**Kick-off: low-profile brushless servo for radio-controlled road cars**

Tracks that hire out race cars repair them in their own workshops, and steering servos are what they replace most. They want a fast, low servo that they can open on the bench. We plan 2,000 a year at a factory cost of 110 dollars, with 5,000 dollars in all for dedicated tools.

**Performance at 8.4 V**
- 1.47 N m at stall for seconds, and 0.6 N m for minutes.
- 60 degrees in 0.06 s, unloaded.
- 90 degrees each way from neutral, with the true angle known at power-up.
- At most 1 degree of play at the horn.
- The link pulls 20 mm from the axis and 12.7 mm above the mounting face. The car's servo saver slips at stall torque.
- With the power off, marshals turn the wheels by hand.

**Fit**
- Bay 41 x 20.5 mm. Its ends are open from 8 mm below the mounting face, for the lead.
- Four mounts, 4.5 mm across, on 49 x 10 mm. The horn's axis lies 10.7 mm from their centre, along the length.
- Standard horn: 25 teeth, 5.9 mm, M3 screw.
- The body may reach 20 mm below the mounting face and 11 mm above it, horn shaft apart.
- At most 65 g.
- Three-way receiver socket at 2.54 mm pitch, giving 6.0 to 8.4 V and up to 5 A. At least 140 mm of free lead.

**Use**
- -10 to 50 °C, splashes, tyre dust and carpet fluff. No formal sealing class.
- A worn gear should be changed with hand tools and no soldering.

**Our side**
We are a precision machining and gear-cutting shop. Our finest hob is module 0.3. One fitter assembles, so there is no time for shims or matched parts.

# The design

## What the link asks of the shaft

60 degrees in 0.06 s is 1,000 degrees a second, or 167 rpm. At stall the link pulls 1.47 / 0.020 = 74 N.

A sensored brushless motor, 15 mm across and 15 mm long, can stand upright in the bay. On 8.4 V it runs at 50,000 rpm and, held to 76% of the voltage, gives 8.2 mN m at stall for 4.2 A. At 78% efficiency the ratio must then be about 1,470 / (8.2 x 0.78) = 230. The same motor wound for 38,100 rpm would take the whole 0.06 s at full speed, with nothing left for the start or the drag of the gears. A lower ratio would cost stall torque.

## Folding 228:1 into 41 mm

| Choice | Taken | Rejected, and why |
|---|---|---|
| Stages | four spur stages | Three of 6.1:1 need a 61-tooth wheel at module 0.3. It is 18.7 mm across and leaves 0.75 mm a side in a 20.2 mm case |
| Axes | three, with gears 1 and 3 on one centre pin | One axis per gear, in line: 37.8 mm of centres plus 8.2 and 7.5 mm of radii is 53.5 mm |
| Motor | upright | Lying down it is as tall, and needs a crossed-axis stage |
| Lower output bearing | nested inside the gear | Below the teeth it makes a servo that should be low 1.85 mm taller |
| Angle sensor | potentiometer on the output | A magnet and chip do not wear, but need a second board; the cost aim decides |

Spur gears also let the wheels be turned by hand with the power off, which a worm would not.

| Mesh | Teeth | Module | Face, mm | Tooth force at stall | Force / (face x module) |
|---|---|---|---|---|---|
| Motor to gear 1 | 10:50 | 0.3 | 0.7 | 5.5 N | 26 MPa |
| Gear 1 to gear 2 | 12:48 | 0.3 | 0.9 | 21 N | 78 MPa |
| Gear 2 to gear 3 | 12:48 | 0.3 | 1.6 | 76 N | 158 MPa |
| Gear 3 to output | 14:40 | 0.4 | 3.2 | 184 N | 144 MPa |

The ratio is 5 x 4 x 4 x 40/14 = 228.6. At 78% efficiency the output gets 8.2 x 228.6 x 0.78 = 1,462 mN m.

With a form and notch factor of about 3.6, the third mesh reaches 158 x 3.6 = 570 MPa at the root. The second reaches only 280 MPa there, but an estimated 1,250 MPa on its flanks. So the last three stages are case-hardened steel. By the same estimate the third's flanks see 1,780 MPa at stall and the fourth's 1,640, above that steel's endurance limit of about 1,500, so their life in stalls has to be worked out; if it is too short, they need wider faces. The first can be aluminium on brass.

Gear 2 is a hat. Its rim meshes low, and its crown passes over a hood that covers the motor pinion and carries gear 2's lower bush. Wheels that overlap stand 0.25 mm apart.

The centre pin takes 184 + 76 = 260 N from gear 3. Held at the deck and in the top cover, it sees about 470 N mm. In a 2 mm pin that is 600 MPa, so it is a bought hardened dowel.

## Two bearings with 6.2 mm between their centres

The tooth force is 184 / cos 20 = 196 N. With the link pulling the worst way for each:
- Upper bearing, 6 x 10 x 2.5: 39 + 136 = 175 N, against a static rating of 218 N.
- Lower bearing, 5 x 11 x 3: 156 + 62 = 218 N, against 282 N.

The lower one sits in a skirt of the output gear and runs on a stub of the deck. The stub is bored 3.1 mm for the potentiometer's shaft.

## Knowing the angle, and ending it

The potentiometer is on the output itself, so the angle is known at power-up. Its split blade is 2.00 mm across and springs in a 1.96 mm slot, which leaves no play. It turns 220 degrees. A lug on the output gear meets two walls in the top cover at 100 degrees each way, past the furthest command and short of the sensor's own ends.

## A case without dies

Three casting dies will not fit into 5,000 dollars, and the bearing seats would still need milling. I mill three layers from 6061-T6, which also spreads the motor's heat. The tool money is left for the grommet mould, the sheet's die, the seat broaches and the spline's cutter.

The layers register on spigots with 0.02 mm of play a side. Four M2 x 20 screws from below clamp all three, with 3.8 mm of thread in the top cover. The tabs are 2.1 mm thick. Their holes open outward through 2.6 mm slots, since only 0.5 mm of metal would be left there.

Nitrile of 0.5 mm section seals both seams, the screws and the shaft. At the shaft the gap is (6.8 - 5.99) / 2 = 0.405 mm, a squeeze of 19%.

## Pieces

| Piece | Material | Process | What it asks of the shape |
|---|---|---|---|
| Middle case, covers | 6061-T6 | milled, anodised | rounded pocket corners; every seat open to a tool from above or below |
| Output gear | 16MnCr5 | turned, milled, hobbed, hardened, ground, nickel-plated | undercut beside the ground journal |
| Gear 3 wheel and pinion, gear 2 hat and pinion, gear 1 pinion | 16MnCr5 | turned, hobbed, hardened; wheels broached | pinion teeth turned down at one end to press into a toothed hole |
| Gear 1 wheel | 7075-T6 | turned, broached, hobbed | plain disc |
| Motor pinion, three bushes | brass C360 | turned, reamed; pinion hobbed | through bores |
| Gear 3 sleeve | phosphor bronze | turned, reamed | plain tube |
| Control board | FR4, four layers | etched, placed, reflowed | outline clears the screw posts |
| Insulating sheet | PET | die cut | flat |
| Grommet | nitrile | moulded | tapered boot, slot for the lead |

Motor, potentiometer, bearings, dowel, screws, seals and plug are bought.

## Board and lead

The board lies beside the motor, under the potentiometer, and carries three half-bridges and the controller. Its high sides switch off slowly, so the firmware leaves an estimated 80 microseconds before the low side follows. On the full voltage the motor would draw 7.2 A at stall, and the receiver gives 5 A. The firmware therefore chops the voltage with the low sides, to 76% at standstill, which leaves 7.2 x 0.76² = 4.2 A. It lets the voltage rise with the speed only as far as the draw stays within 5 A. No wire crosses the moving joint. The lead is bonded in a grommet whose inner flange takes a pull before the solder does.

## Building it, and opening it on the bench

1. Press bushes, bearings and gears together.
2. Tilt gear 1 under the hood and press in the centre pin.
3. Fit motor, potentiometer, board and grommet from below.
4. Drop in gear 2, the output gear and gear 3, then the top cover.
5. Fit the bottom cover and its four screws.

Each shaft has 0.12 mm of end play. At most five heights set it, each held within 0.02 mm, so at least 0.02 mm remains and nobody shims.

For repair, the same four screws free the top cover, and gear 3, the output gear and gear 2 lift out. Gear 1 is harder: the board must be drawn out below together with the motor, once its two screws are out, and the pin driven out from below.

## Check against the brief

| Target | Verdict |
|---|---|
| 1.47 N m at stall | To be tested. 1.46 worked out, with no margin; it needs friction of 0.10 or less, hence a grease with 3% MoS2. At 0.17 I estimate 1.2. If it falls short, chopping at 83% draws 5 A and gives 9% more; past that the motor must be stronger |
| 0.6 N m for minutes | To be tested. Without pause in still air I estimate only 0.45, and 0.6 makes (0.6 / 0.45)² = 1.8 times the heat. How many minutes it lasts has to be worked out; if too few, the motor needs a lower resistance or the case a heat path to the car |
| 60 degrees in 0.06 s | To be tested. 50,000 / 228.6 = 219 rpm takes 0.046 s at full speed, and the start an estimated 0.009 s, 0.055 s in all. That leaves 0.005 s for the drag of the gears, which has still to be measured |
| 90 degrees each way, angle at power-up | Met; stops at 100 |
| Play of 1 degree | To be tested. The last mesh gives 0.03 / 8 mm = 0.2 degrees; about 0.5 estimated in all |
| Link load | Met by the bearings, 175 of 218 N and 218 of 282 N |
| Turned by hand unpowered | To be tested; there is no brake or worm |
| Bay, mounts, horn, socket | Met at nominal size; case 40.8 x 20.2 mm. Its two ends are each held within 0.05 mm, so it is at most 40.9 mm long; the general ±0.3 mm would allow 41.1 mm, too long for the bay. At ±0.2 mm it is at most 20.4 mm wide. The lead's boot starts 10 mm below the mounting face, where the bay's end is open |
| 20 mm below, 11 mm above | Met; 17.4 and 9.6 mm |
| 65 g | To be weighed; 56 g estimated |
| 5 A | To be tested; 4.2 A expected at stall, and up to the firmware's limit of 5 A as the motor gathers speed |
| 140 mm of lead | Met; about 160 mm |
| Temperature, splashes, dust | To be tested, above all the lower seam's cord beside a hot motor |
| Gear change without soldering | Met for the output gear and gears 3 and 2, whose spares we supply with their parts pressed in. To be tried for gear 1 and the motor pinion, which sit behind wired parts: motor and board come out below together, still soldered. The pinion clears the case after 17.4 - 4.7 = 12.7 mm, which takes up about 18 of the 30 mm in the potentiometer's looped wires. The doubtful step is pressing the old pinion off in a vice; if it fails, the motor needs a plug at the board, to be changed with its pinion |
| Module 0.3 hob, no shims | Met for the gears, none finer than 0.3, and for shims, with 0.02 mm of end play left. The horn's spline is finer, 5.9 / 25 = 0.24, so its grooves need a 90 degree cutter of their own |
| 5,000 dollars of tools | Not costed; the milled case serves it, but mould, die and cutters have to be quoted |
| 110 dollars | Not costed; the potentiometer and the bought bearings, dowel and motor serve it. Parts and hours must be priced before release |

Other weak spots: the potentiometer wears, and its maker must still tell us its life; the case screws' heads have only 0.1 mm a side in their counterbores, so the holes need a position tolerance, which isn't in the model yet.

design.py (build123d, millimetres) builds the pieces and their assembly, and ends with product, the parts list, where each made piece names the folder of its shop programs. Its other words: bodies: what moves as one, the first standing still; joins: how the copies of a body hold; joints: a tree, each at 0 in the pose drawn; stops: copies that meet at the end of a range; couples: gears, screws, belts and cables; cables: drawn only; order: each copy with the way it comes from, and how far; show: about six seconds of the product at work; yearly: how many are made in a year; spec: the ratings, loads, sizes and flows of such a product; turn: leaves its place by turning; drives: what moves each axis; tolerances: datums, sizes and fits that matter, by piece. Part 1 of 2:

FILE: design.py
"""Low-profile brushless servo: billet case in three layers, four spur stages, 25-tooth output."""
import math

from build123d import *


# Case, outside. Names that end in _Z are heights above the base.
CASE_L, CASE_W, CASE_R = 40.8, 20.2, 1.4
LOWER_SEAM_Z, UPPER_SEAM_Z, SHOULDER_Z, PLATEAU_Z, BOSS_Z = 4.7, 19.5, 24.2, 26.3, 27
EDGE = 0.3  # chamfer on base, shoulder and tabs
PLATEAU_L, PLATEAU_W, PLATEAU_CHAMFER = 40, 18, 0.6
SLOPE_X, SLOPE_ANGLE = 15, 15
BOSS_D, BOSS_CHAMFER = 12.3, 0.5
TAB_L, TAB_W, TAB_T, TAB_R, TAB_ROOT_R = 54.5, 19, 2.1, 1.3, 3.1
MOUNT_PITCH_X, MOUNT_PITCH_Y, MOUNT_D, MOUNT_SLOT = 49, 10, 4.5, 2.6  # standard servo bay
OUTPUT_X = -10.7

# Seams and case screws
PILOT_L, PILOT_W, PILOT_R, PILOT_DEPTH = 38.8, 18.2, 1.6, 1.3
SPIGOT_PLAY, SPIGOT_H = 0.02, 1.2  # a side
CORD_D, SEAL_STEP_W, SEAL_STEP_DEPTH = 0.5, 0.4, 0.65
LEAD_IN, SEAT_LEAD_IN = 0.15, 0.3
SCREW_PITCH_X, SCREW_PITCH_Y = 35.5, 14.9
SCREW_D, SCREW_L, SCREW_HEAD_D, SCREW_HEAD_H, SCREW_SOCKET = 2, 20, 3.8, 2, 1.5  # ISO 4762 M2 x 20
SCREW_CLEAR, SCREW_CORE, COUNTERBORE_D, SCREW_SEAT_Z = 2.2, 1.6, 4, 2.1
SCREW_TAP_Z, SCREW_DRILL_Z = 22.7, 23.4
SCREW_GLAND_D = 2.8  # for an O-ring under each head

# Gear train: module, pinion teeth, wheel teeth, the pinion's shift (the wheel has as much the other way)
STAGE_1 = (0.3, 10, 50, 0.4)
STAGE_2 = (0.3, 12, 48, 0.4)
STAGE_3 = (0.3, 12, 48, 0.4)
STAGE_4 = (0.4, 14, 40, 0.5)
PRESSURE_ANGLE, BACKLASH = 20, 0.015  # each gear's teeth are so much thinner
PIN_X = OUTPUT_X + STAGE_4[0] * (STAGE_4[1] + STAGE_4[2]) / 2
MOTOR_X = PIN_X + STAGE_1[0] * (STAGE_1[1] + STAGE_1[2]) / 2
PRESS, LIGHT_PRESS = 0.02, 0.01  # interference of pressed seats; the lighter for the motor's shaft and the bearings' outer rings
SLIP = 0.01  # play of gears 2 and 3 on their pins, and of the bearings' inner rings
PINION_1_PLAY = 0.04  # its bore is not ground after hardening; this play is 0.03 degrees at the output
END_PLAY, FACE_GAP = 0.12, 0.25  # of each shaft, and between gears that overlap
COLLAR_H, PLAY, BREAK = 0.1, 0.1, 0.1  # thrust collars; room inside bought units; broken edges
SMALL_SEAT_D, SMALL_SEAT_BORE = 3.9, 3.3  # 12-tooth pinions, turned down where they enter their wheels
LARGE_SEAT_D, LARGE_SEAT_BORE = 6, 5.3  # the 14-tooth pinion likewise

# Middle case, inside
DECK_Z, DECK_T = 16, 0.8
WELL_R = 8.4
STUB_SHOULDER_D, STUB_BORE = 5.9, 3.1  # the stub carries the lower bearing
HOOD_D, HOOD_FRONT_R = 7, 6.7  # stands over the motor pinion
WINDOW_R, WINDOW_Z = 7.9, 17.7  # lets gear 1 reach the motor pinion
JOURNAL_CLEAR = 2.3
FOOT_SEAT_D, FOOT_SEAT_DEPTH = 3.2, 0.2  # centres gear 1 until its pin is in
PASSAGE_W = 5  # from the chamber to the motor room; the centre pin's hole ends in it
LEDGE_Z, BOARD_ROOM_X, BOARD_ROOM_W, BOARD_POST_R = 6.9, (-18.8, 1), 17.4, 1.9
CHAMBER_Z, CHAMBER_X, CHAMBER_W, CHAMBER_POST_R, CHAMBER_R = 11.1, (-17.2, 0.4), 16.2, 2.2, 2.1
POT_ROOM_Z, POT_TAP_Z, POT_DRILL_Z = 15, 14, 14.7
RELIEF_X, RELIEF_PITCH, RELIEF_L, RELIEF_W = -2.3, 11, 5, 5  # two pockets that save weight
ROOM_PLAY, SMALL_CORNER_R = 0.05, 1.1

# Covers, inside
FLOOR_T, TRAY_L, TRAY_W, TRAY_POST_R = 0.8, 37.6, 16.8, 2.6
MOTOR_RECESS_D, MOTOR_RECESS_DEPTH = 16, 0.2
WELL_Z, CEILING_R = 21.8, 7.7
VAULT_L, VAULT_W, VAULT_PITCH, VAULT_Z = 15, 4.6, 10.6, 25.4  # two pockets beside the bushes that save weight
UPPER_SEAT_Z, SEAT_RELIEF_D, SEAT_RELIEF_H = 26.1, 8.6, 0.1
GLAND_D, GLAND_Z, SHAFT_HOLE_D = 6.8, 26.7, 6.1  # the shaft's O-ring lies between the upper bearing and a lip
GLAND_LEAD_L, GLAND_LEAD_ANGLE, GLAND_EDGE_R = 0.2, 20, 0.1  # the O-ring's lead-in, with both edges rounded
STOP_ROOM_R, SEAT_MOUTH_R = 8.2, 5.4
TRAVEL, STOP_ANGLE = 90, 100  # degrees each way: as far as the controller goes, and to the stops

# Pins and bushes
PIN_D, PIN_L, PIN_TOP_Z = 2, 14, 25.3  # ISO 8734 dowel pin, pressed in to this height
PIN_LEAD_L, PIN_LEAD_ANGLE, PIN_END_R = 0.35, 15, 0.16
BUSH_SEAT_D, BUSH_L, BORE_LEAD_IN = 3, 2, 0.2

# Gears
PINION_Z, PINION_L = 15.9, 1.5
WHEEL_1_Z, WHEEL_1_T, PINION_1_FOOT_D = 16.2, 0.7, 3
HAT_RIM_T, HAT_WEB_T, HAT_CROWN_D, HAT_BORE, HAT_CHAMFER = 0.9, 1.1, 9, 7.6, 0.4
JOURNAL_L, PINION_2_COLLAR_D = 1.9, 2.9
WHEEL_3_T = 1.6
OUTPUT_T, SKIRT_D, HUB_D = 3.2, 13, 6.5
LUG_W, LUG_R, LUG_ROOT_R, LUG_Z = 2, 7, 2.5, 23.2  # the stop
NEST_RELIEF_D, NEST_RELIEF_H = 9.5, 0.3
UNDERCUT_D, UNDERCUT_W = 5.8, 0.5  # where the ground journal meets the hub
KEY_SLOT_L, KEY_GRIP, KEY_SLOT_Z = 4.6, 0.04, 22.6  # the slot is so much narrower than the potentiometer's split blade
JOURNAL_TAPER_L = 0.2
SPLINE_D, SPLINE_ROOT_D, SPLINE_TEETH, SPLINE_Z, SPLINE_CHAMFER = 5.9, 5.3, 25, 31, 0.3  # 25T servo horn, 90 degree grooves
HORN_THREAD, HORN_CORE, HORN_TAP_DEPTH, HORN_DRILL_DEPTH, HORN_SINK_D = 3, 2.5, 5.5, 6.5, 3.3  # M3 horn screw

# Bought units
UPPER_BEARING = (6, 10, 2.5)  # MR106
LOWER_BEARING = (5, 11, 3)  # 685
MOTOR_D, MOTOR_L, MOTOR_PILOT_D, MOTOR_PILOT_H, MOTOR_SHAFT_D = 15, 15, 4.5, 0.6, 1  # length over the pilot
MOTOR_HOLE_PITCH, MOTOR_FRONT_T, MOTOR_REAR_T, MAGNET_D, AIR_GAP = 11, 2.8, 2, 7.5, 0.25
POT_W, POT_R, POT_H, POT_PLATE_T, POT_EAR_PITCH, POT_EAR_W = 10, 2.2, 3.8, 0.7, 13, 2.8
POT_SHAFT_D, POT_WIPER_D, POT_WIPER_T, POT_KEY_Z, POT_KEY_L = 3, 8, 1, 20.2, 2.1
POT_KEY_W, POT_SLIT_W, POT_SLIT_L = 2, 1, 6.5  # the blade across its flats, and the slit that lets it spring
POT_TAG_PITCH, POT_TAG = 2, (2, 0.8, 0.3)
SMALL_SCREW_D, SMALL_SCREW_L, SMALL_HEAD_D, SMALL_HEAD_H = 1.6, 3, 2.5, 0.9
SMALL_SCREW_CLEAR, SMALL_SCREW_CORE = 1.7, 1.25

# Board and insulating sheet
BOARD_X, BOARD_W, BOARD_T = (-17.7, 0.9), 17.2, 0.8
LEAD_HOLES = [(-15.9, y) for y in (-2, 0, 2)]  # signal, supply, ground
PHASE_HOLES = [(-4.2, y) for y in (-3, 0, 3)]
HALL_HOLES = [(-1.6 - 1.3 * k, -7) for k in range(5)]
POT_HOLES = [(-1.6 - 1.3 * k, 7) for k in range(3)]
LEAD_HOLE_D, PHASE_HOLE_D, SIGNAL_HOLE_D = 1, 0.7, 0.5
SHEET_T, SHEET_GAP = 0.1, 0.3

# Lead, grommet and plug
WIRE_D, RIBBON_WEB = 1.4, 0.5
PHASE_WIRE_D, SIGNAL_WIRE_D = 0.9, 0.5
LOOP_X, LOOP_R, LOOP_Z, LOOP_PITCH = -12, 2.6, 9.3, 0.6  # slack in the potentiometer's wires
LEAD_Z, NOTCH_W, NOTCH_H = 5.2, 6, 3.4
BOOT_L, BOOT_ROOT, BOOT_TIP, BOOT_R = 5, (7.2, 4.4), (5.8, 3), 0.6
GROMMET_FLANGE_W, GROMMET_FLANGE_T, GROMMET_SQUEEZE = 7.4, 0.8, 0.4
PLUG_L, PLUG_W, PLUG_T, PLUG_PITCH = 14, 7.8, 2.6, 2.54  # JR receiver socket
PLUG_GRIP_L, PLUG_GRIP_T, PLUG_KEY, PLUG_NOSE_T, PLUG_MOUTH = 4, 0.4, 0.5, 0.6, 1
PLUG_WINDOW_Z, PLUG_WINDOW_L, PLUG_WINDOW_DEPTH, LANCE_W, LANCE_SLIT = 6.2, 1.2, 0.8, 1.4, 0.3
CONTACT_W, CONTACT_BOX_L, CONTACT_L, CONTACT_NECK = 1.8, 6.7, 12, 1.1
PLUG_PLACE = Location((-148.6, -61.3, 1.25), (-22, 6, 43))
# The red wire's way from the grommet to the plug, and at each point the side on which the brown wire lies
LEAD_WAY = [
    ((-32.7, -1.3, 4.8), (-0.2, 1, 0.1)), ((-43.4, -4.8, 2.3), (-0.4, 0.9, 0)), ((-49, -6.9, 1.5), (-0.3, 1, 0)),
    ((-55.6, -8, 1.4), (-0.1, 0.9, 0.3)), ((-72.8, -9.5, 1.8), (0, 0.7, 0.7)), ((-80.9, -11.5, 3.2), (-0.1, 0.7, 0.7)),
    ((-88.2, -14.4, 5.6), (-0.1, 0.7, 0.7)), ((-92.6, -19, 8), (-0.3, 0.5, 0.8)), ((-94.6, -25.6, 11), (-0.3, 0.5, 0.8)),
    ((-95.8, -32.7, 14.5), (-0.4, 0.5, 0.8)), ((-98.1, -39.4, 18), (-0.3, 0.6, 0.8)), ((-101.5, -44.2, 20.8), (0, 0.5, 0.9)),
    ((-105.9, -47.2, 23), (0.2, 0.4, 0.9)), ((-111, -48.7, 25.5), (0.4, 0.2, 0.9)), ((-116.2, -49.2, 28), (0.4, 0, 0.9)),
    ((-121.6, -48.5, 30), (0.2, -0.1, 1)), ((-127.6, -48.6, 30.3), (-0.1, -0.3, 0.9)), ((-135.4, -48.6, 28.5), (-0.2, -0.7, 0.7)),
    ((-140.8, -49.7, 25.5), (0.1, -0.9, 0.4)), ((-144.5, -52.2, 21.5), (0.3, -0.9, 0.3)),
]

# Levels and places that follow from the sizes above
TAB_Z = UPPER_SEAM_Z - TAB_T
MOTOR_FACE_Z = DECK_Z - DECK_T
MOTOR_REAR_Z = MOTOR_FACE_Z + MOTOR_PILOT_H - MOTOR_L
BOARD_Z = LEDGE_Z - BOARD_T
PIN_BORE, PINION_1_BORE, PIN_SEAT_D = PIN_D + SLIP, PIN_D + PINION_1_PLAY, PIN_D - PRESS
STUB_D, OUTPUT_JOURNAL_D = LOWER_BEARING[0] - SLIP, UPPER_BEARING[0] - SLIP
NEST_D, UPPER_SEAT_D = LOWER_BEARING[1] - LIGHT_PRESS, UPPER_BEARING[1] - LIGHT_PRESS
KEY_SLOT_W = POT_KEY_W - KEY_GRIP
SPLINE_DEPTH = (SPLINE_D - SPLINE_ROOT_D) / 2
# The wheels, from the deck up
HAT_Z = SKIRT_Z = WHEEL_1_Z + WHEEL_1_T + FACE_GAP
OUTPUT_Z = PINION_3_Z = HAT_Z + HAT_RIM_T + FACE_GAP
CROWN_Z = OUTPUT_Z + OUTPUT_T
WHEEL_3_Z = CROWN_Z + FACE_GAP
HAT_H, PINION_3_L = CROWN_Z - HAT_Z, WHEEL_3_Z + WHEEL_3_T - PINION_3_Z
# What sets the end play of each shaft
PINION_1_Z, SLEEVE_Z = DECK_Z - FOOT_SEAT_DEPTH, PINION_3_Z - COLLAR_H
PINION_1_L, PINION_1_FOOT_H, SLEEVE_L = SLEEVE_Z - PINION_1_Z, WHEEL_1_Z - PINION_1_Z, PINION_3_L + 2 * COLLAR_H
PINION_2_Z = CROWN_Z - HAT_WEB_T - COLLAR_H
PINION_2_L = SLEEVE_Z + SLEEVE_L - PINION_2_Z
LOWER_BUSH_Z, UPPER_BUSH_Z = PINION_2_Z - BUSH_L, SLEEVE_Z + SLEEVE_L + END_PLAY
HOOD_Z, CEILING_Z = PINION_2_Z - COLLAR_H, UPPER_BUSH_Z + COLLAR_H
UPPER_BEARING_Z = UPPER_SEAT_Z - UPPER_BEARING[2]
HUB_Z = UPPER_BEARING_Z - END_PLAY
GLAND_MOUTH_Z = UPPER_SEAT_Z + SEAT_RELIEF_H
GLAND_MOUTH_D = GLAND_D + 2 * GLAND_LEAD_L * math.tan(math.radians(GLAND_LEAD_ANGLE))
SCREWS = [(x * SCREW_PITCH_X / 2, y * SCREW_PITCH_Y / 2) for x, y in ((-1, -1), (1, -1), (1, 1), (-1, 1))]
MOTOR_SCREWS = [(MOTOR_X, y * MOTOR_HOLE_PITCH / 2) for y in (-1, 1)]
POT_SCREWS = [(OUTPUT_X, y * POT_EAR_PITCH / 2) for y in (-1, 1)]
BUSHES = [(MOTOR_X, 0, LOWER_BUSH_Z), (MOTOR_X, 0, UPPER_BUSH_Z), (PIN_X, 0, UPPER_BUSH_Z)]
UP = (Align.CENTER, Align.CENTER, Align.MIN)
DOWN = (Align.CENTER, Align.CENTER, Align.MAX)


def level(z):
    return Plane.XY.offset(z)


def polar(radius, degrees):
    return radius * math.cos(math.radians(degrees)), radius * math.sin(math.radians(degrees))


def drill_point(d, angle=140):
    return d / 2 / math.tan(math.radians(angle / 2))


# Gear teeth. A gear is (module, teeth, shift); its first tooth stands on +x.

def pinion(stage):
    return stage[0], stage[1], stage[3]


def wheel(stage):
    return stage[0], stage[2], -stage[3]


def tip_d(gear):
    module, teeth, shift = gear
    return module * (teeth + 2 + 2 * shift)


def root_d(gear):
    module, teeth, shift = gear
    return module * (teeth - 2.5 + 2 * shift)


def half_tooth(gear, radius, thinner):
    """Half the angle that an involute tooth spans at this radius."""
    module, teeth, shift = gear
    pressure = math.radians(PRESSURE_ANGLE)
    roll = math.acos(min(1, module * teeth / 2 * math.cos(pressure) / radius))
    thickness = module * (math.pi / 2 + 2 * shift * math.tan(pressure)) - thinner
    return math.degrees(thickness / (module * teeth) + math.tan(pressure) - pressure - math.tan(roll) + roll)


def gear_plan(gear, tip=None, root=None, thinner=BACKLASH):
    # Each flank is an arc through three points of its involute
    low, high, pitch = (root or root_d(gear)) / 2, (tip or tip_d(gear)) / 2, 360 / gear[1]
    flank = [(r, half_tooth(gear, r, thinner)) for r in (low, (low + high) / 2, high)]
    with BuildSketch() as plan:
        with BuildLine():
            for k in range(gear[1]):
                rising = [polar(r, k * pitch - half) for r, half in flank]
                falling = [polar(r, k * pitch + half) for r, half in reversed(flank)]
                ThreePointArc(*rising)
                ThreePointArc(rising[-1], polar(high, k * pitch), falling[0])
                ThreePointArc(*falling)
                ThreePointArc(falling[-1], polar(low, (k + 0.5) * pitch), polar(low, (k + 1) * pitch - flank[0][1]))
        make_face()
    return plan.sketch


def seat_plan(gear, seat_d, bore):
    """The toothed hole that takes a pinion's turned-down end."""
    return gear_plan(gear, tip=seat_d - PRESS, root=bore, thinner=BACKLASH + PRESS)


def end_chamfer(d, size, z, way):
    """The ring that a chamfer takes off the toothed end at z; way is 1 for an upper end, -1 for a lower."""
    with BuildPart() as ring:
        with BuildSketch(Plane.XZ):
            Polygon((d / 2 - size, z), (d / 2 + BREAK, z - way * (size + BREAK)), (d / 2 + BREAK, z), align=None)
        revolve(axis=Axis.Z)
    return ring.part


def meshing(turn, teeth, other_teeth, toward):
    """The turn of a gear that meshes with one turned by turn; it lies in the direction toward from that one."""
    return ((180 - teeth * (turn - toward)) / other_teeth + toward + 180) % (360 / other_teeth)


# Outlines of the case

def case_plan():
    with BuildSketch() as plan:
        RectangleRounded(CASE_L, CASE_W, CASE_R)
    return plan.sketch


def pilot_plan(wider=0.0):
    with BuildSketch() as plan:
        RectangleRounded(PILOT_L + 2 * wider, PILOT_W + 2 * wider, PILOT_R + wider)
    return plan.sketch


def flange_plan():
    """Case and tabs together, blended where they meet."""
    with BuildSketch() as plan:
        RectangleRounded(CASE_L, CASE_W, CASE_R)
        RectangleRounded(TAB_L, TAB_W, TAB_R)
        fillet([v for v in plan.vertices() if abs(abs(v.Y) - TAB_W / 2) < 1e-6 and abs(v.X) < CASE_L / 2], TAB_ROOT_R)
    return plan.sketch


def mount_plan():
    """The four mounting holes, each open to the end of its tab."""
    with BuildSketch() as plan:
        with GridLocations(MOUNT_PITCH_X, MOUNT_PITCH_Y, 2, 2):
            Circle(MOUNT_D / 2)
        with GridLocations(MOUNT_PITCH_X + MOUNT_D, MOUNT_PITCH_Y, 2, 2):
            Rectangle(MOUNT_D, MOUNT_SLOT)
    return plan.sketch


def well_plan():
    with BuildSketch() as plan:
        SlotCenterPoint(((OUTPUT_X + MOTOR_X) / 2, 0), (MOTOR_X, 0), 2 * WELL_R)
    return plan.sketch


def room_plan(span, width, post_r, corner_r):
    """A pocket that leaves a post round each case screw."""
    with BuildSketch() as plan:
        with Locations((sum(span) / 2, 0)):
            Rectangle(span[1] - span[0], width)
        with Locations(*SCREWS):
            Circle(post_r, mode=Mode.SUBTRACT)
        fillet(plan.vertices(), corner_r)
    return plan.sketch


def tray_plan():
    return room_plan((-TRAY_L / 2, TRAY_L / 2), TRAY_W, TRAY_POST_R, SMALL_CORNER_R)


def sheet_plan():
    """Lies under the board, and ends short of the motor."""
    return room_plan((SHEET_GAP - TRAY_L / 2, MOTOR_X - MOTOR_D / 2 - SHEET_GAP), TRAY_W - 2 * SHEET_GAP, TRAY_POST_R + SHEET_GAP, SMALL_CORNER_R)


def ribbon_plan():
    """Section of the lead: three wires bonded side by side."""
    with BuildSketch() as plan:
        Rectangle(2 * WIRE_D, RIBBON_WEB)
        with GridLocations(WIRE_D, 0, 3, 1):
            Circle(WIRE_D / 2)
    return plan.sketch


def board_room_plan():
    return room_plan(BOARD_ROOM_X, BOARD_ROOM_W, BOARD_POST_R, SMALL_CORNER_R)


def board_plan():
    return room_plan(BOARD_X, BOARD_W, BOARD_POST_R + 2 * ROOM_PLAY, SMALL_CORNER_R)


def chamber_plan():
    return room_plan(CHAMBER_X, CHAMBER_W, CHAMBER_POST_R, CHAMBER_R)


def pot_room_plan():
    with BuildSketch() as plan:
        with Locations((OUTPUT_X, 0)):
            RectangleRounded(POT_W + 2 * ROOM_PLAY, POT_W + 2 * ROOM_PLAY, POT_R)
    return plan.sketch


def relief_plan():
    with BuildSketch() as plan:
        with Locations((RELIEF_X, -RELIEF_PITCH / 2), (RELIEF_X, RELIEF_PITCH / 2)):
            RectangleRounded(RELIEF_L, RELIEF_W, CHAMBER_R)
    return plan.sketch


def notch_plan():
    with BuildSketch() as plan:
        with Locations((-CASE_L / 2, 0)):
            Rectangle(CASE_L - TRAY_L + 2 * GROMMET_FLANGE_T, NOTCH_W)
    return plan.sketch


def hood_plan():
    with BuildSketch() as plan:
        with Locations((MOTOR_X, 0)):
            Circle(HOOD_D / 2)
        with Locations((PIN_X, 0)):
            Circle(HOOD_FRONT_R, mode=Mode.SUBTRACT)
    return plan.sketch


def ceiling_plan():
    """Room in the top cover for the wheel of gear 3 and the pinion of gear 2."""
    with BuildSketch() as plan:
        SlotCenterPoint(((PIN_X + MOTOR_X) / 2, 0), (MOTOR_X, 0), 2 * CEILING_R)
    return plan.sketch


def vault_plan():
    with BuildSketch() as plan:
        with Locations(((PIN_X + MOTOR_X) / 2, 0)):
            with GridLocations(0, VAULT_PITCH, 1, 2):
                RectangleRounded(VAULT_L, VAULT_W, CHAMBER_R)
    return plan.sketch


def stop_room_plan():
    """Room in the top cover for the output's lug. Its two straight walls are the stops."""
    with BuildSketch() as plan:
        with Locations((OUTPUT_X, 0)):
            Circle(STOP_ROOM_R)
        with Locations((OUTPUT_X + LUG_W / 2 / math.sin(math.radians(STOP_ANGLE)), 0)):
            Polygon((0, 0), polar(CASE_W, STOP_ANGLE - 180), (CASE_W, 0), polar(CASE_W, 180 - STOP_ANGLE), align=None, mode=Mode.SUBTRACT)
        fillet([v for v in plan.vertices() if abs(v.Y) > SEAT_MOUTH_R], SMALL_CORNER_R)
        with Locations((OUTPUT_X, 0)):
            Circle(SEAT_MOUTH_R)
    return plan.sketch


def passage_plan():
    with BuildSketch() as plan:
        SlotCenterPoint((PIN_X, 0), (PIN_X + PASSAGE_W / 2, 0), PASSAGE_W)
    return plan.sketch


# Case

def make_top_cover():
    spigot_z = UPPER_SEAM_Z - SPIGOT_H
    with BuildPart() as cover:
        extrude(level(UPPER_SEAM_Z) * case_plan(), SHOULDER_Z - UPPER_SEAM_Z)
        chamfer(cover.edges().group_by(Axis.Z)[-1], EDGE)
        with BuildSketch(level(SHOULDER_Z)):
            SlotOverall(PLATEAU_L, PLATEAU_W)
        extrude(amount=PLATEAU_Z - SHOULDER_Z)
        chamfer(cover.edges().group_by(Axis.Z)[-1], PLATEAU_CHAMFER)
        with Locations((OUTPUT_X, 0, PLATEAU_Z)):
            Cylinder(BOSS_D / 2, BOSS_Z - PLATEAU_Z, align=UP)
        chamfer(cover.edges().group_by(Axis.Z)[-1], BOSS_CHAMFER)
        with Locations(Location((SLOPE_X, 0, PLATEAU_Z), (0, SLOPE_ANGLE, 0))):
            Box(CASE_L / 2 - SLOPE_X, CASE_W, PLATEAU_Z - SHOULDER_Z, align=(Align.MIN, Align.CENTER, Align.MIN), mode=Mode.SUBTRACT)
        extrude(level(spigot_z) * pilot_plan(-SPIGOT_PLAY), SPIGOT_H)
        chamfer(cover.edges().group_by(Axis.Z)[0], LEAD_IN)
        # Gear chamber and stops
        extrude(level(spigot_z) * well_plan(), WELL_Z - spigot_z, mode=Mode.SUBTRACT)
        extrude(level(WELL_Z) * ceiling_plan(), CEILING_Z - WELL_Z, mode=Mode.SUBTRACT)
        extrude(level(WELL_Z) * stop_room_plan(), CEILING_Z - WELL_Z, dir=(0, 0, 1), mode=Mode.SUBTRACT)
        extrude(level(CEILING_Z) * vault_plan(), VAULT_Z - CEILING_Z, mode=Mode.SUBTRACT)
        # Seats of the upper bearing, the shaft seal and the bushes
        with Locations((OUTPUT_X, 0, CEILING_Z)):
            Cone(UPPER_SEAT_D / 2 + SEAT_LEAD_IN, UPPER_SEAT_D / 2, SEAT_LEAD_IN, align=UP, mode=Mode.SUBTRACT)
            for d, z in ((UPPER_SEAT_D, UPPER_SEAT_Z), (SHAFT_HOLE_D, BOSS_Z)):
                Cylinder(d / 2, z - CEILING_Z, align=UP, mode=Mode.SUBTRACT)
        with BuildSketch(Plane.XZ.shift_origin((OUTPUT_X, 0, 0))) as gland:
            Polygon((0, UPPER_SEAT_Z), (SEAT_RELIEF_D / 2, UPPER_SEAT_Z), (SEAT_RELIEF_D / 2, GLAND_MOUTH_Z), (GLAND_MOUTH_D / 2, GLAND_MOUTH_Z),
                    (GLAND_D / 2, GLAND_MOUTH_Z + GLAND_LEAD_L), (GLAND_D / 2, GLAND_Z), (0, GLAND_Z), align=None)
            fillet(gland.vertices().filter_by_position(Axis.X, GLAND_D / 2, GLAND_MOUTH_D / 2).sort_by(Axis.Y)[:2], GLAND_EDGE_R)
        revolve(axis=Axis((OUTPUT_X, 0, 0), (0, 0, 1)), mode=Mode.SUBTRACT)
        with Locations(*BUSHES[1:]):
            Cylinder(BUSH_SEAT_D / 2, BUSH_L, align=UP, mode=Mode.SUBTRACT)
        with Locations(*[(x, y, CEILING_Z) for x, y, _ in BUSHES[1:]]):
            Cone(BUSH_SEAT_D / 2 + BORE_LEAD_IN, BUSH_SEAT_D / 2, BORE_LEAD_IN, align=UP, mode=Mode.SUBTRACT)
        with Locations(*[(x, y, spigot_z) for x, y in SCREWS]):
            Cylinder(SCREW_D / 2, SCREW_TAP_Z - spigot_z, align=UP, mode=Mode.SUBTRACT)
            Cylinder(SCREW_CORE / 2, SCREW_DRILL_Z - spigot_z, align=UP, mode=Mode.SUBTRACT)
    return cover.part


def make_middle_case():
    with BuildPart() as case:
        # Tabs
        extrude(level(TAB_Z) * flange_plan(), TAB_T)
        extrude(level(TAB_Z) * mount_plan(), TAB_T, mode=Mode.SUBTRACT)
        chamfer([e for e in case.edges().group_by(Axis.Z)[-1] if abs(e.center().X) > CASE_L / 2], EDGE)
        extrude(level(LOWER_SEAM_Z) * case_plan(), UPPER_SEAM_Z - LOWER_SEAM_Z)
        # Pilot and seal step at both seams
        for z, way in ((LOWER_SEAM_Z, 1), (UPPER_SEAM_Z, -1)):
            extrude(level(z) * pilot_plan(), way * PILOT_DEPTH, mode=Mode.SUBTRACT)
            extrude(level(z) * pilot_plan(SEAL_STEP_W), way * SEAL_STEP_DEPTH, mode=Mode.SUBTRACT)
        seam = case.faces().sort_by(Axis.Z)[-1]
        chamfer(seam.inner_wires()[0].edges(), LEAD_IN)  # for the O-ring that the top cover brings
        # Gear deck with the bearing stub and the hood
        extrude(level(DECK_Z) * well_plan(), UPPER_SEAM_Z - DECK_Z, mode=Mode.SUBTRACT)
        extrude(level(DECK_Z) * hood_plan(), HOOD_Z - DECK_Z)
        with Locations((PIN_X, 0, DECK_Z)):
            Cylinder(WINDOW_R, WINDOW_Z - DECK_Z, align=UP, mode=Mode.SUBTRACT)
            Cylinder(FOOT_SEAT_D / 2, FOOT_SEAT_DEPTH, align=DOWN, mode=Mode.SUBTRACT)
            Cylinder(PIN_SEAT_D / 2, DECK_Z - CHAMBER_Z, align=DOWN, mode=Mode.SUBTRACT)
        with Locations((PIN_X, 0, PINION_1_Z)):
            Cone(PIN_SEAT_D / 2, PIN_SEAT_D / 2 + BORE_LEAD_IN, BORE_LEAD_IN, align=DOWN, mode=Mode.SUBTRACT)
        with Locations((OUTPUT_X, 0, DECK_Z)):
            Cylinder(STUB_SHOULDER_D / 2, SKIRT_Z - DECK_Z, align=UP)
            Cylinder(STUB_D / 2, HOOD_Z - DECK_Z, align=UP)
        chamfer([e for e in case.edges().filter_by(GeomType.CIRCLE) if abs(e.center().Z - HOOD_Z) < 1e-6 and e.center().X < PIN_X], SEAT_LEAD_IN)
        with Locations(BUSHES[0]):
            Cylinder(BUSH_SEAT_D / 2, BUSH_L, align=UP, mode=Mode.SUBTRACT)
            Cylinder(JOURNAL_CLEAR / 2, LOWER_BUSH_Z - WINDOW_Z, align=DOWN, mode=Mode.SUBTRACT)
        with Locations((MOTOR_X, 0, HOOD_Z)):
            Cone(BUSH_SEAT_D / 2, BUSH_SEAT_D / 2 + BORE_LEAD_IN, BORE_LEAD_IN, align=DOWN, mode=Mode.SUBTRACT)
        # Rooms for board, lead, potentiometer and motor
        for plan, z in ((board_room_plan(), LEDGE_Z), (notch_plan(), LEDGE_Z), (chamber_plan(), CHAMBER_Z), (pot_room_plan(), POT_ROOM_Z), (relief_plan(), POT_ROOM_Z)):
            extrude(level(LOWER_SEAM_Z) * plan, z - LOWER_SEAM_Z, mode=Mode.SUBTRACT)
        with Locations((MOTOR_X, 0, LOWER_SEAM_Z)):
            Cylinder(MOTOR_D / 2 + ROOM_PLAY, MOTOR_FACE_Z - LOWER_SEAM_Z, align=UP, mode=Mode.SUBTRACT)
            Cylinder(MOTOR_PILOT_D / 2, WINDOW_Z - LOWER_SEAM_Z, align=UP, mode=Mode.SUBTRACT)
        for z, x in ((LOWER_SEAM_Z + PILOT_DEPTH, MOTOR_X), (CHAMBER_Z, OUTPUT_X)):  # lead-ins for motor and potentiometer
            floor = case.faces().filter_by(lambda face: abs(face.center().Z - z) < 1e-6).sort_by(SortBy.AREA)[-1]
            chamfer(floor.inner_wires().sort_by(lambda wire: abs(wire.center().X - x))[0].edges(), SEAT_LEAD_IN)
        extrude(level(LOWER_SEAM_Z) * passage_plan(), CHAMBER_Z - LOWER_SEAM_Z, mode=Mode.SUBTRACT)
        with Locations(*[(x, y, CHAMBER_Z) for x, y in POT_SCREWS]):
            Cylinder(SMALL_SCREW_D / 2, POT_TAP_Z - CHAMBER_Z, align=UP, mode=Mode.SUBTRACT)
            Cylinder(SMALL_SCREW_CORE / 2, POT_DRILL_Z - CHAMBER_Z, align=UP, mode=Mode.SUBTRACT)
        for places, d in ((SCREWS, SCREW_CLEAR), (MOTOR_SCREWS, SMALL_SCREW_CLEAR), ([(OUTPUT_X, 0)], STUB_BORE)):
            with Locations(*places):
                Cylinder(d / 2, HOOD_Z, align=UP, mode=Mode.SUBTRACT)
    return case.part


def make_bottom_cover():
    top_z = LOWER_SEAM_Z + SPIGOT_H
    with BuildPart() as cover:
        extrude(case_plan(), LOWER_SEAM_Z)
        chamfer(cover.edges().group_by(Axis.Z)[0], EDGE)
        extrude(level(LOWER_SEAM_Z) * pilot_plan(-SPIGOT_PLAY), SPIGOT_H)
        chamfer(cover.edges().group_by(Axis.Z)[-1], LEAD_IN)
        extrude(level(FLOOR_T) * tray_plan(), top_z - FLOOR_T, mode=Mode.SUBTRACT)
        with Locations((MOTOR_X, 0, FLOOR_T)):
            Cylinder(MOTOR_RECESS_D / 2, MOTOR_RECESS_DEPTH, align=DOWN, mode=Mode.SUBTRACT)
        extrude(level(LEAD_Z - NOTCH_H / 2) * notch_plan(), NOTCH_H, mode=Mode.SUBTRACT)
        with Locations(*SCREWS):
            Cylinder(SCREW_CLEAR / 2, top_z, align=UP, mode=Mode.SUBTRACT)
            Cylinder(COUNTERBORE_D / 2, SCREW_SEAT_Z, align=UP, mode=Mode.SUBTRACT)
            Cylinder(SCREW_GLAND_D / 2, SCREW_SEAT_Z + SEAL_STEP_DEPTH, align=UP, mode=Mode.SUBTRACT)
    return cover.part


# Gear train

def spline_plan():
    """25 teeth between grooves of 90 degrees."""
    pitch = 360 / SPLINE_TEETH
    half_groove = 45 - math.degrees(math.asin(SPLINE_ROOT_D / SPLINE_D * math.sin(math.radians(45))))
    with BuildSketch() as plan:
        with BuildLine():
            for k in range(SPLINE_TEETH):
                land = [polar(SPLINE_D / 2, k * pitch + a) for a in (half_groove, pitch / 2, pitch - half_groove)]
                Line(polar(SPLINE_ROOT_D / 2, k * pitch), land[0])
                ThreePointArc(*land)
                Line(land[2], polar(SPLINE_ROOT_D / 2, (k + 1) * pitch))
        make_face()
    return plan.sketch


def key_slot_plan(wider=0.0):
    with BuildSketch() as plan:
        SlotOverall(KEY_SLOT_L + 2 * wider, KEY_SLOT_W + 2 * wider)
    return plan.sketch


def lug_plan():
    """The hub with its stop lug, which points away from gear 3 at neutral."""
    with BuildSketch() as plan:
        Rectangle(LUG_R, LUG_W, align=(Align.MAX, Align.CENTER))
        Circle(LUG_R, mode=Mode.INTERSECT)
        Circle(HUB_D / 2)
        fillet([v for v in plan.vertices() if -HUB_D / 2 < v.X < 0], LUG_ROOT_R)
    return plan.sketch


def make_output_gear():
    """z = 0 is the skirt's lower face."""
    teeth, lug, hub, foot, top = (z - SKIRT_Z for z in (OUTPUT_Z, LUG_Z, HUB_Z, BOSS_Z, SPLINE_Z))
    with BuildPart() as gear:
        Cylinder(SKIRT_D / 2, teeth, align=UP)
        extrude(level(teeth) * gear_plan(wheel(STAGE_4)), OUTPUT_T)
        extrude(level(teeth + OUTPUT_T) * lug_plan(), lug - teeth - OUTPUT_T, dir=(0, 0, 1))
        # Hub and journal; the journal is plain right through the O-ring
        with Locations((0, 0, lug)):
            Cylinder(HUB_D / 2, hub - lug, align=UP)
            Cylinder(UNDERCUT_D / 2, hub + UNDERCUT_W - lug, align=UP)
        with Locations((0, 0, foot - JOURNAL_TAPER_L)):
            Cylinder(OUTPUT_JOURNAL_D / 2, foot - JOURNAL_TAPER_L - hub - UNDERCUT_W, align=DOWN)
            Cone(OUTPUT_JOURNAL_D / 2, SPLINE_D / 2, JOURNAL_TAPER_L, align=UP)
        # Spline, whose grooves run out at the boss, and the horn screw's hole
        extrude(level(foot) * spline_plan(), top - foot)
        with Locations((0, 0, foot)):
            Cone(SPLINE_D / 2, SPLINE_ROOT_D / 2 - BREAK, SPLINE_DEPTH + BREAK, align=UP)
        add(end_chamfer(SPLINE_D, SPLINE_CHAMFER, top, 1), mode=Mode.SUBTRACT)
        with Locations((0, 0, top)):
            Cylinder(HORN_THREAD / 2, HORN_TAP_DEPTH, align=DOWN, mode=Mode.SUBTRACT)
            Cylinder(HORN_CORE / 2, HORN_DRILL_DEPTH, align=DOWN, mode=Mode.SUBTRACT)
            Cone(0, HORN_SINK_D / 2, HORN_SINK_D / 2, align=DOWN, mode=Mode.SUBTRACT)
        with Locations((0, 0, top - HORN_DRILL_DEPTH)):
            Cone(0, HORN_CORE / 2, drill_point(HORN_CORE), align=DOWN, mode=Mode.SUBTRACT)
        # Nest of the lower bearing, and key slot, each with its lead-in
        relief = LOWER_BEARING[2] + NEST_RELIEF_H
        Cylinder(NEST_D / 2, LOWER_BEARING[2], align=UP, mode=Mode.SUBTRACT)
        Cylinder(NEST_RELIEF_D / 2, relief, align=UP, mode=Mode.SUBTRACT)
        extrude(key_slot_plan(), KEY_SLOT_Z - SKIRT_Z, mode=Mode.SUBTRACT)
        Cone(NEST_D / 2 + SEAT_LEAD_IN, NEST_D / 2, SEAT_LEAD_IN, align=UP, mode=Mode.SUBTRACT)
        extrude(level(relief) * key_slot_plan(SEAT_LEAD_IN), SEAT_LEAD_IN, taper=45, mode=Mode.SUBTRACT)
    return gear.part


def make_gear_3_wheel():
    with BuildPart() as gear:
        extrude(gear_plan(wheel(STAGE_3)), WHEEL_3_T)
        extrude(seat_plan(pinion(STAGE_4), LARGE_SEAT_D, LARGE_SEAT_BORE), WHEEL_3_T, mode=Mode.SUBTRACT)
    return gear.part


def make_gear_3_pinion():
    with BuildPart() as gear:
        extrude(gear_plan(pinion(STAGE_4)), PINION_3_L - WHEEL_3_T)
        extrude(level(PINION_3_L - WHEEL_3_T) * gear_plan(pinion(STAGE_4), tip=LARGE_SEAT_D), WHEEL_3_T)
        add(end_chamfer(LARGE_SEAT_D, (LARGE_SEAT_D - LARGE_SEAT_BORE) / 2, PINION_3_L, 1), mode=Mode.SUBTRACT)
        Cylinder(BUSH_SEAT_D / 2, PINION_3_L, align=UP, mode=Mode.SUBTRACT)
        chamfer(gear.faces().sort_by(Axis.Z)[-1].inner_wires()[0].edges(), SEAT_LEAD_IN)
    return gear.part


def plain_bearing(length):
    with BuildPart() as bush:
        Cylinder((BUSH_SEAT_D + PRESS) / 2, length, align=UP)
        chamfer(bush.edges().filter_by(GeomType.CIRCLE), BREAK)
        Cylinder(PIN_BORE / 2, length, align=UP, mode=Mode.SUBTRACT)
        chamfer(bush.edges().filter_by(GeomType.CIRCLE).group_by(SortBy.RADIUS)[0], BORE_LEAD_IN)
    return bush.part


def make_gear_3_sleeve():
    return plain_bearing(SLEEVE_L)


def make_pin_bush():
    return plain_bearing(BUSH_L)


def make_gear_2_hat():
    with BuildPart() as gear:
        extrude(gear_plan(wheel(STAGE_2)), HAT_RIM_T)
        Cylinder(HAT_CROWN_D / 2, HAT_H, align=UP)
        chamfer(gear.edges().group_by(Axis.Z)[-1], HAT_CHAMFER)
        Cylinder(HAT_BORE / 2, HAT_H - HAT_WEB_T, align=UP, mode=Mode.SUBTRACT)
        extrude(seat_plan(pinion(STAGE_3), SMALL_SEAT_D, SMALL_SEAT_BORE), HAT_H, mode=Mode.SUBTRACT)
    return gear.part


def make_gear_2_pinion():
    """Cut on its own pin. z = 0 is the collar's face that bears on the lower bush."""
    with BuildPart() as gear:
        with Locations((0, 0, -JOURNAL_L)):
            Cylinder(PIN_D / 2, PINION_2_L + 2 * JOURNAL_L, align=UP)
        chamfer(gear.edges().filter_by(GeomType.CIRCLE), SEAT_LEAD_IN)
        Cylinder(PINION_2_COLLAR_D / 2, PINION_2_L, align=UP)
        extrude(level(COLLAR_H) * gear_plan(pinion(STAGE_3), tip=SMALL_SEAT_D), HAT_WEB_T)
        add(end_chamfer(SMALL_SEAT_D, (SMALL_SEAT_D - SMALL_SEAT_BORE) / 2, COLLAR_H, -1), mode=Mode.SUBTRACT)
        extrude(level(COLLAR_H + HAT_WEB_T) * gear_plan(pinion(STAGE_3)), PINION_2_L - HAT_WEB_T - 2 * COLLAR_H)
    return gear.part


def make_gear_1_wheel():
    with BuildPart() as gear:
        extrude(gear_plan(wheel(STAGE_1)), WHEEL_1_T)
        extrude(seat_plan(pinion(STAGE_2), SMALL_SEAT_D, SMALL_SEAT_BORE), WHEEL_1_T, mode=Mode.SUBTRACT)
    return gear.part


def make_gear_1_pinion():
    seat, shoulder = PINION_1_FOOT_H - COLLAR_H, PINION_1_FOOT_H + WHEEL_1_T
    with BuildPart() as gear:
        Cylinder(PINION_1_FOOT_D / 2, seat, align=UP)
        extrude(level(seat) * gear_plan(pinion(STAGE_2), tip=SMALL_SEAT_D), shoulder - seat)
        add(end_chamfer(SMALL_SEAT_D, (SMALL_SEAT_D - SMALL_SEAT_BORE) / 2, seat, -1), mode=Mode.SUBTRACT)
        extrude(level(shoulder) * gear_plan(pinion(STAGE_2)), PINION_1_L - shoulder)
        Cylinder(PINION_1_BORE / 2, PINION_1_L, align=UP, mode=Mode.SUBTRACT)
        chamfer(gear.faces().sort_by(Axis.Z)[-1].inner_wires()[0].edges(), BORE_LEAD_IN)
    return gear.part


def make_motor_pinion():
    with BuildPart() as gear:
        extrude(gear_plan(pinion(STAGE_1)), PINION_L)
        Cylinder((MOTOR_SHAFT_D - LIGHT_PRESS) / 2, PINION_L, align=UP, mode=Mode.SUBTRACT)
    return gear.part


# Board, sheet and grommet

def make_control_board():
    with BuildPart() as board:
        extrude(board_plan(), BOARD_T)
        for places, d in ((LEAD_HOLES, LEAD_HOLE_D), (PHASE_HOLES, PHASE_HOLE_D), (HALL_HOLES + POT_HOLES, SIGNAL_HOLE_D)):
            with Locations(*places):
                Hole(d / 2)
    return board.part


def make_insulating_sheet():
    with BuildPart() as sheet:
        extrude(sheet_plan(), SHEET_T)
    return sheet.part


def make_grommet():
    """The lead runs along z; z = 0 is the case's outer face."""
    wall = (CASE_L - TRAY_L) / 2
    with BuildPart() as grommet:
        with BuildSketch():
            RectangleRounded(*BOOT_ROOT, BOOT_R)
        with BuildSketch(level(BOOT_L)):
            RectangleRounded(*BOOT_TIP, BOOT_R)
        loft()
        Box(NOTCH_W + GROMMET_SQUEEZE, NOTCH_H + GROMMET_SQUEEZE, wall, align=DOWN)
        with Locations((0, 0, -wall)):
            Box(GROMMET_FLANGE_W, NOTCH_H, GROMMET_FLANGE_T, align=DOWN)
        extrude(ribbon_plan(), BOOT_L, both=True, mode=Mode.SUBTRACT)
    return grommet.part


# Bought parts

def make_motor_stator():
    """z = 0 is the mounting face. The rear cap is open, so that an anvil bears on the shaft while the pinion is pressed on."""
    # Can, windings, bearings and Hall board are one solid
    can = MOTOR_L - MOTOR_PILOT_H
    with BuildPart() as stator:
        Cylinder(MOTOR_D / 2, can, align=DOWN)
        chamfer(stator.edges().filter_by(GeomType.CIRCLE), EDGE)
        Cylinder((MOTOR_PILOT_D - PRESS) / 2, MOTOR_PILOT_H, align=UP)
        with Locations((0, 0, -MOTOR_FRONT_T)):
            Cylinder(MAGNET_D / 2 + AIR_GAP, can - MOTOR_FRONT_T - MOTOR_REAR_T, align=DOWN, mode=Mode.SUBTRACT)
        with Locations((0, 0, MOTOR_PILOT_H)):
            Cylinder(MOTOR_SHAFT_D / 2 + PRESS, MOTOR_L, align=DOWN, mode=Mode.SUBTRACT)
        with GridLocations(0, MOTOR_HOLE_PITCH, 1, 2):
            Cylinder(SMALL_SCREW_D / 2, MOTOR_FRONT_T, align=DOWN, mode=Mode.SUBTRACT)
    return stator.part

def make_motor_rotor():
    magnet = MOTOR_L - MOTOR_PILOT_H - MOTOR_FRONT_T - MOTOR_REAR_T - PLAY
    front = PINION_Z + PINION_L - MOTOR_FACE_Z
    with BuildPart() as rotor:
        with Locations((0, 0, front)):
            Cylinder(MOTOR_SHAFT_D / 2, front + MOTOR_FRONT_T + magnet + MOTOR_REAR_T / 2, align=DOWN)
        chamfer(rotor.edges().filter_by(GeomType.CIRCLE), BREAK)
        with Locations((0, 0, -MOTOR_FRONT_T - PLAY / 2)):
            Cylinder(MAGNET_D / 2, magnet, align=DOWN)
    return rotor.part


def make_potentiometer_body():
    """z = 0 is the upper face of the ears."""
    with BuildPart() as body:
        with BuildSketch():
            RectangleRounded(POT_W, POT_W, POT_R)
        extrude(amount=POT_H)
        with BuildSketch():
            RectangleRounded(POT_W, POT_W, POT_R)
            SlotCenterToCenter(POT_EAR_PITCH, POT_EAR_W, rotation=90)
            with GridLocations(0, POT_EAR_PITCH, 1, 2):
                Circle(SMALL_SCREW_CLEAR / 2, mode=Mode.SUBTRACT)
        extrude(amount=-POT_PLATE_T)
        with Locations((POT_W / 2, 0, -POT_PLATE_T)):
            with GridLocations(0, POT_TAG_PITCH, 1, 3):
                Box(*POT_TAG, align=DOWN)
        with Locations((0, 0, POT_WIPER_T - ROOM_PLAY)):
            Cylinder(POT_WIPER_D / 2 + PLAY, POT_WIPER_T + 2 * ROOM_PLAY, align=UP, mode=Mode.SUBTRACT)
            Cylinder(POT_SHAFT_D / 2 + PRESS, POT_H, align=UP, mode=Mode.SUBTRACT)
    return body.part


def make_potentiometer_shaft():
    """Drawn with its blade free. In the output's slot each half springs in by half of KEY_GRIP, and presses with about 7 N."""
    key_z = POT_KEY_Z - CHAMBER_Z
    with BuildPart() as shaft:
        with Locations((0, 0, POT_WIPER_T)):
            Cylinder(POT_WIPER_D / 2, POT_WIPER_T, align=UP)
            Cylinder(POT_SHAFT_D / 2, key_z - POT_WIPER_T, align=UP)
        with BuildSketch(level(key_z)):
            Circle(POT_SHAFT_D / 2)
            Rectangle(2 * POT_SHAFT_D, POT_KEY_W, mode=Mode.INTERSECT)
        extrude(amount=POT_KEY_L)
        chamfer(shaft.edges().group_by(Axis.Z)[-1], BORE_LEAD_IN)
        with Locations((0, 0, key_z + POT_KEY_L)):
            Box(2 * POT_SHAFT_D, POT_SLIT_W, POT_SLIT_L, align=DOWN, mode=Mode.SUBTRACT)
    return shaft.part


def bearing_ring(size, outer):
    # An open bearing; its balls and cage are drawn as part of the outer ring
    bore, outside, width = size
    parting = bore + (outside - bore) / 4
    with BuildPart() as ring:
        Cylinder((outside if outer else parting) / 2, width, align=UP)
        Cylinder((parting + PLAY if outer else bore) / 2, width, align=UP, mode=Mode.SUBTRACT)
        chamfer([e for e in ring.edges().filter_by(GeomType.CIRCLE) if abs(2 * e.radius - (outside if outer else bore)) < 1e-6], BREAK)
        if outer:
            with Locations((0, 0, 0), (0, 0, width)):
                Cylinder((outside - (outside - bore) / 4) / 2, 2 * PLAY, mode=Mode.SUBTRACT)
    return ring.part


def make_upper_bearing_inner_ring():
    return bearing_ring(UPPER_BEARING, False)


def make_upper_bearing_outer_ring():
    return bearing_ring(UPPER_BEARING, True)


def make_lower_bearing_inner_ring():
    return bearing_ring(LOWER_BEARING, False)


def make_lower_bearing_outer_ring():
    return bearing_ring(LOWER_BEARING, True)


def make_centre_pin():
    with BuildPart() as pin:
        with Locations((0, 0, PIN_LEAD_L)):
            Cylinder(PIN_D / 2, PIN_L - PIN_LEAD_L, align=UP)
        fillet(pin.edges().sort_by(Axis.Z)[-1], PIN_END_R)
        Cone(PIN_D / 2 - PIN_LEAD_L * math.tan(math.radians(PIN_LEAD_ANGLE)), PIN_D / 2, PIN_LEAD_L, align=UP)
    return pin.part


def make_case_screw():
    with BuildPart() as screw:
        Cylinder(SCREW_HEAD_D / 2, SCREW_HEAD_H, align=UP)
        Cylinder(SCREW_D / 2, SCREW_L, align=DOWN)
        chamfer(screw.edges().group_by(Axis.Z)[0] + screw.edges().group_by(Axis.Z)[-1], SCREW_D / 10)
        with BuildSketch(level(SCREW_HEAD_H)):
            RegularPolygon(SCREW_SOCKET / 2, 6, major_radius=False)
        extrude(amount=-SCREW_HEAD_H / 2, mode=Mode.SUBTRACT)
    return screw.part


def small_screw():
    with BuildPart() as screw:
        Cylinder(SMALL_HEAD_D / 2, SMALL_HEAD_H, align=UP)
        fillet(screw.edges().group_by(Axis.Z)[-1], SMALL_HEAD_H / 3)
        with Locations((0, 0, SMALL_HEAD_H)):
            Box(2 * SMALL_HEAD_D, SMALL_SCREW_D / 4, SMALL_HEAD_H, mode=Mode.SUBTRACT)
        Cylinder(SMALL_SCREW_D / 2, SMALL_SCREW_L, align=DOWN)
        chamfer(screw.edges().group_by(Axis.Z)[0], SMALL_SCREW_D / 8)
    return screw.part


def make_motor_screw():
    return small_screw()


def make_sensor_screw():
    return small_screw()


def make_shaft_seal():
    with BuildPart() as seal:
        Torus((OUTPUT_JOURNAL_D + GLAND_D) / 4, CORD_D / 2)
    return seal.part


def make_screw_seal():
    with BuildPart() as seal:
        Torus((SCREW_D + SCREW_GLAND_D) / 4, CORD_D / 2)
    return seal.part


def make_top_seal():
    path = pilot_plan((SEAL_STEP_W - SPIGOT_PLAY) / 2).wire()
    with BuildPart() as seal:
        with BuildSketch(Plane(path @ 0, z_dir=path % 0)):
            Circle(CORD_D / 2)
        sweep(path=path)
    return seal.part


def make_bottom_seal():
    """The same cord, laid in silicone in the middle case's step; its two ends are pressed and sealed against the grommet."""
    with BuildPart() as seal:
        add(make_top_seal())
        extrude(notch_plan(), CORD_D, both=True, mode=Mode.SUBTRACT)
    return seal.part


def make_plug_housing():
    """z = 0 is the nose; the lances that hold the contacts lie on the +x side."""
    lance_z, lance_l = PLUG_WINDOW_Z + PLUG_WINDOW_L, PLUG_L - PLUG_GRIP_L - PLUG_WINDOW_Z - PLUG_WINDOW_L
    with BuildPart() as plug:
        Box(PLUG_T, PLUG_W, PLUG_L - PLUG_GRIP_L, align=UP)
        chamfer(plug.edges().filter_by(Axis.Z).group_by(Axis.X)[0], PLUG_KEY)
        with Locations((-PLUG_GRIP_T / 2, 0, PLUG_L)):
            Box(PLUG_T + PLUG_GRIP_T, PLUG_W, PLUG_GRIP_L, align=DOWN)
        with Locations((PLUG_T / 2, 0, PLUG_WINDOW_Z)):
            Box(2 * PLUG_WINDOW_DEPTH, PLUG_W, PLUG_WINDOW_L, align=UP, mode=Mode.SUBTRACT)
        with GridLocations(0, PLUG_PITCH, 1, 3):
            Box(PLUG_MOUTH, PLUG_MOUTH, PLUG_NOSE_T, align=UP, mode=Mode.SUBTRACT)
            with Locations((0, 0, PLUG_NOSE_T)):
                Box(CONTACT_W + PLAY, CONTACT_W + PLAY, PLUG_L, align=UP, mode=Mode.SUBTRACT)
            with Locations(*[(PLUG_T / 2, y * (LANCE_W + LANCE_SLIT) / 2, lance_z) for y in (-1, 1)]):
                Box(2 * PLUG_WINDOW_DEPTH, LANCE_SLIT, lance_l, align=UP, mode=Mode.SUBTRACT)
            with Locations((PLUG_T / 2 - PLUG_WINDOW_DEPTH / 2, 0, lance_z)):
                Box(PLUG_WINDOW_DEPTH, LANCE_W, PLUG_WINDOW_L / 2, align=UP)
    return plug.part


def make_plug_contact():
    # A folded strip with spring tongues and crimp wings, drawn as a solid
    with BuildPart() as contact:
        Box(CONTACT_W, CONTACT_W, CONTACT_BOX_L, align=UP)
        with Locations(((CONTACT_NECK - CONTACT_W) / 2, 0)):
            Box(CONTACT_NECK, CONTACT_W, CONTACT_L, align=UP)
        with Locations((0, 0, CONTACT_L)):
            Box(CONTACT_W, CONTACT_W, PLUG_GRIP_L / 2, align=DOWN)
        Box(PLUG_MOUTH, PLUG_MOUTH, CONTACT_BOX_L - PLUG_NOSE_T, align=UP, mode=Mode.SUBTRACT)
        with Locations((0, 0, CONTACT_L)):
            Cylinder(WIRE_D / 2 + ROOM_PLAY, PLUG_GRIP_L / 2, align=DOWN, mode=Mode.SUBTRACT)
    return contact.part


# Wires

def wire(d, finish, points):
    """A wire through (point, direction) pairs, all of it fast to the case."""
    return {"d": d, "finish": finish, "through": [["case", [round(v, 2) for v in Vector(p)], [round(v, 2) for v in Vector(way).normalized()]] for p, way in points]}


def lead_wire(side, finish):
    """side: -1 signal, 0 supply, 1 ground."""
    out = (-1, 0, 0)
    plug = Plane(PLUG_PLACE)
    free = [Vector(-CASE_L / 2 - BOOT_L, side * WIRE_D, LEAD_Z)]
    free += [Vector(p) + Vector(across).normalized() * side * WIRE_D for p, across in LEAD_WAY]
    free += [plug.from_local_coords((0, -side * PLUG_PITCH, PLUG_L))]
    x, y = LEAD_HOLES[side + 1]
    points = [((x, y, LEAD_Z + PLAY), (-1, -side / 3, 0)), ((-TRAY_L / 2, side * WIRE_D, LEAD_Z), out), (free[0], out)]
    points += [(p, after - before) for before, p, after in zip(free, free[1:], free[2:])]
    points += [(free[-1], -plug.z_dir), (plug.from_local_coords((0, -side * PLUG_PITCH, PLUG_NOSE_T + CONTACT_L - 1)), -plug.z_dir)]
    return wire(WIRE_D, finish, points)


def motor_wire(d, finish, angle, hole):
    """From the motor's rear cap, at this angle round it, up into a hole of the board."""
    x, y = polar(MOTOR_D / 2, angle)
    start = Vector(MOTOR_X + x, y, MOTOR_REAR_Z + MOTOR_REAR_T / 2)
    return wire(d, finish, [(start, Vector(*hole, start.Z) - start), ((*hole, BOARD_Z), (0, 0, 1))])


def sensor_wire(k, finish):
    """From a tag to a hole of the board, by a loop that lets the board be soldered outside the case, and lifted later."""
    start = (OUTPUT_X + POT_W / 2 + POT_TAG[0] / 4, (1 - k) * POT_TAG_PITCH, CHAMBER_Z - POT_PLATE_T - POT_TAG[2] - SIGNAL_WIRE_D / 2)
    (x, y), r = POT_HOLES[k], LOOP_R + k * LOOP_PITCH
    loop = [((LOOP_X, -r, LOOP_Z), (-1, 0, 0)), ((LOOP_X - r, 0, LOOP_Z), (0, 1, 0)), ((LOOP_X, r, LOOP_Z), (1, 0, 0))]
    back = [((x - LOOP_R, r, LOOP_Z), (1, 0, 0)), ((x, y - 3 * LOOP_PITCH, LOOP_Z), (0, 1, 0)), ((x, y, LEDGE_Z), (0, 0, -1))]
    return wire(SIGNAL_WIRE_D, finish, [(start, (-1, -0.3, 0)), *loop, *back])


if __name__ == "__main__":
    turn_3 = meshing(0, STAGE_4[2], STAGE_4[1], 0)
    turn_2 = meshing(turn_3, STAGE_3[2], STAGE_3[1], 0)
    turn_1 = meshing(turn_2, STAGE_2[2], STAGE_2[1], 180)
    turn_motor = meshing(turn_1, STAGE_1[2], STAGE_1[1], 0)
    bush, case_screw, screw_seal, screw, contact = make_pin_bush(), make_case_screw(), make_screw_seal(), small_screw(), make_plug_contact()
    assembly = Compound(children=[
        Location((0, 0, 0)) * make_middle_case(),  # Middle case-1
        Location((0, 0, 0)) * make_top_cover(),  # Top cover-1
        Location((0, 0, 0)) * make_bottom_cover(),  # Bottom cover-1
        *[Location((x, y, SCREW_SEAT_Z), (180, 0, 0)) * case_screw for x, y in SCREWS],  # Case screw
        *[Location((x, y, SCREW_SEAT_Z + SEAL_STEP_DEPTH / 2)) * screw_seal for x, y in SCREWS],  # Screw seal
        Location((0, 0, UPPER_SEAM_Z - SEAL_STEP_DEPTH / 2)) * make_top_seal(),  # Top seal-1
        Location((0, 0, LOWER_SEAM_Z + SEAL_STEP_DEPTH / 2)) * make_bottom_seal(),  # Bottom seal-1
        *[Location(place) * bush for place in BUSHES],  # Pin bush
        Location((PIN_X, 0, PIN_TOP_Z - PIN_L)) * make_centre_pin(),  # Centre pin-1
        Location((OUTPUT_X, 0, SKIRT_Z)) * make_output_gear(),  # Output gear-1
        Location((OUTPUT_X, 0, GLAND_Z - CORD_D / 2)) * make_shaft_seal(),  # Shaft seal-1
        Location((OUTPUT_X, 0, UPPER_BEARING_Z)) * make_upper_bearing_inner_ring(),  # Upper bearing inner ring-1
        Location((OUTPUT_X, 0, UPPER_BEARING_Z)) * make_upper_bearing_outer_ring(),  # Upper bearing outer ring-1
        Location((OUTPUT_X, 0, SKIRT_Z)) * make_lower_bearing_inner_ring(),  # Lower bearing inner ring-1
        Location((OUTPUT_X, 0, SKIRT_Z)) * make_lower_bearing_outer_ring(),  # Lower bearing outer ring-1
        Location((PIN_X, 0, PINION_3_Z), turn_3) * make_gear_3_pinion(),  # Gear 3 pinion-1
        Location((PIN_X, 0, WHEEL_3_Z), turn_3) * make_gear_3_wheel(),  # Gear 3 wheel-1
        Location((PIN_X, 0, SLEEVE_Z)) * make_gear_3_sleeve(),  # Gear 3 sleeve-1
        Location((MOTOR_X, 0, PINION_2_Z), turn_2) * make_gear_2_pinion(),  # Gear 2 pinion-1
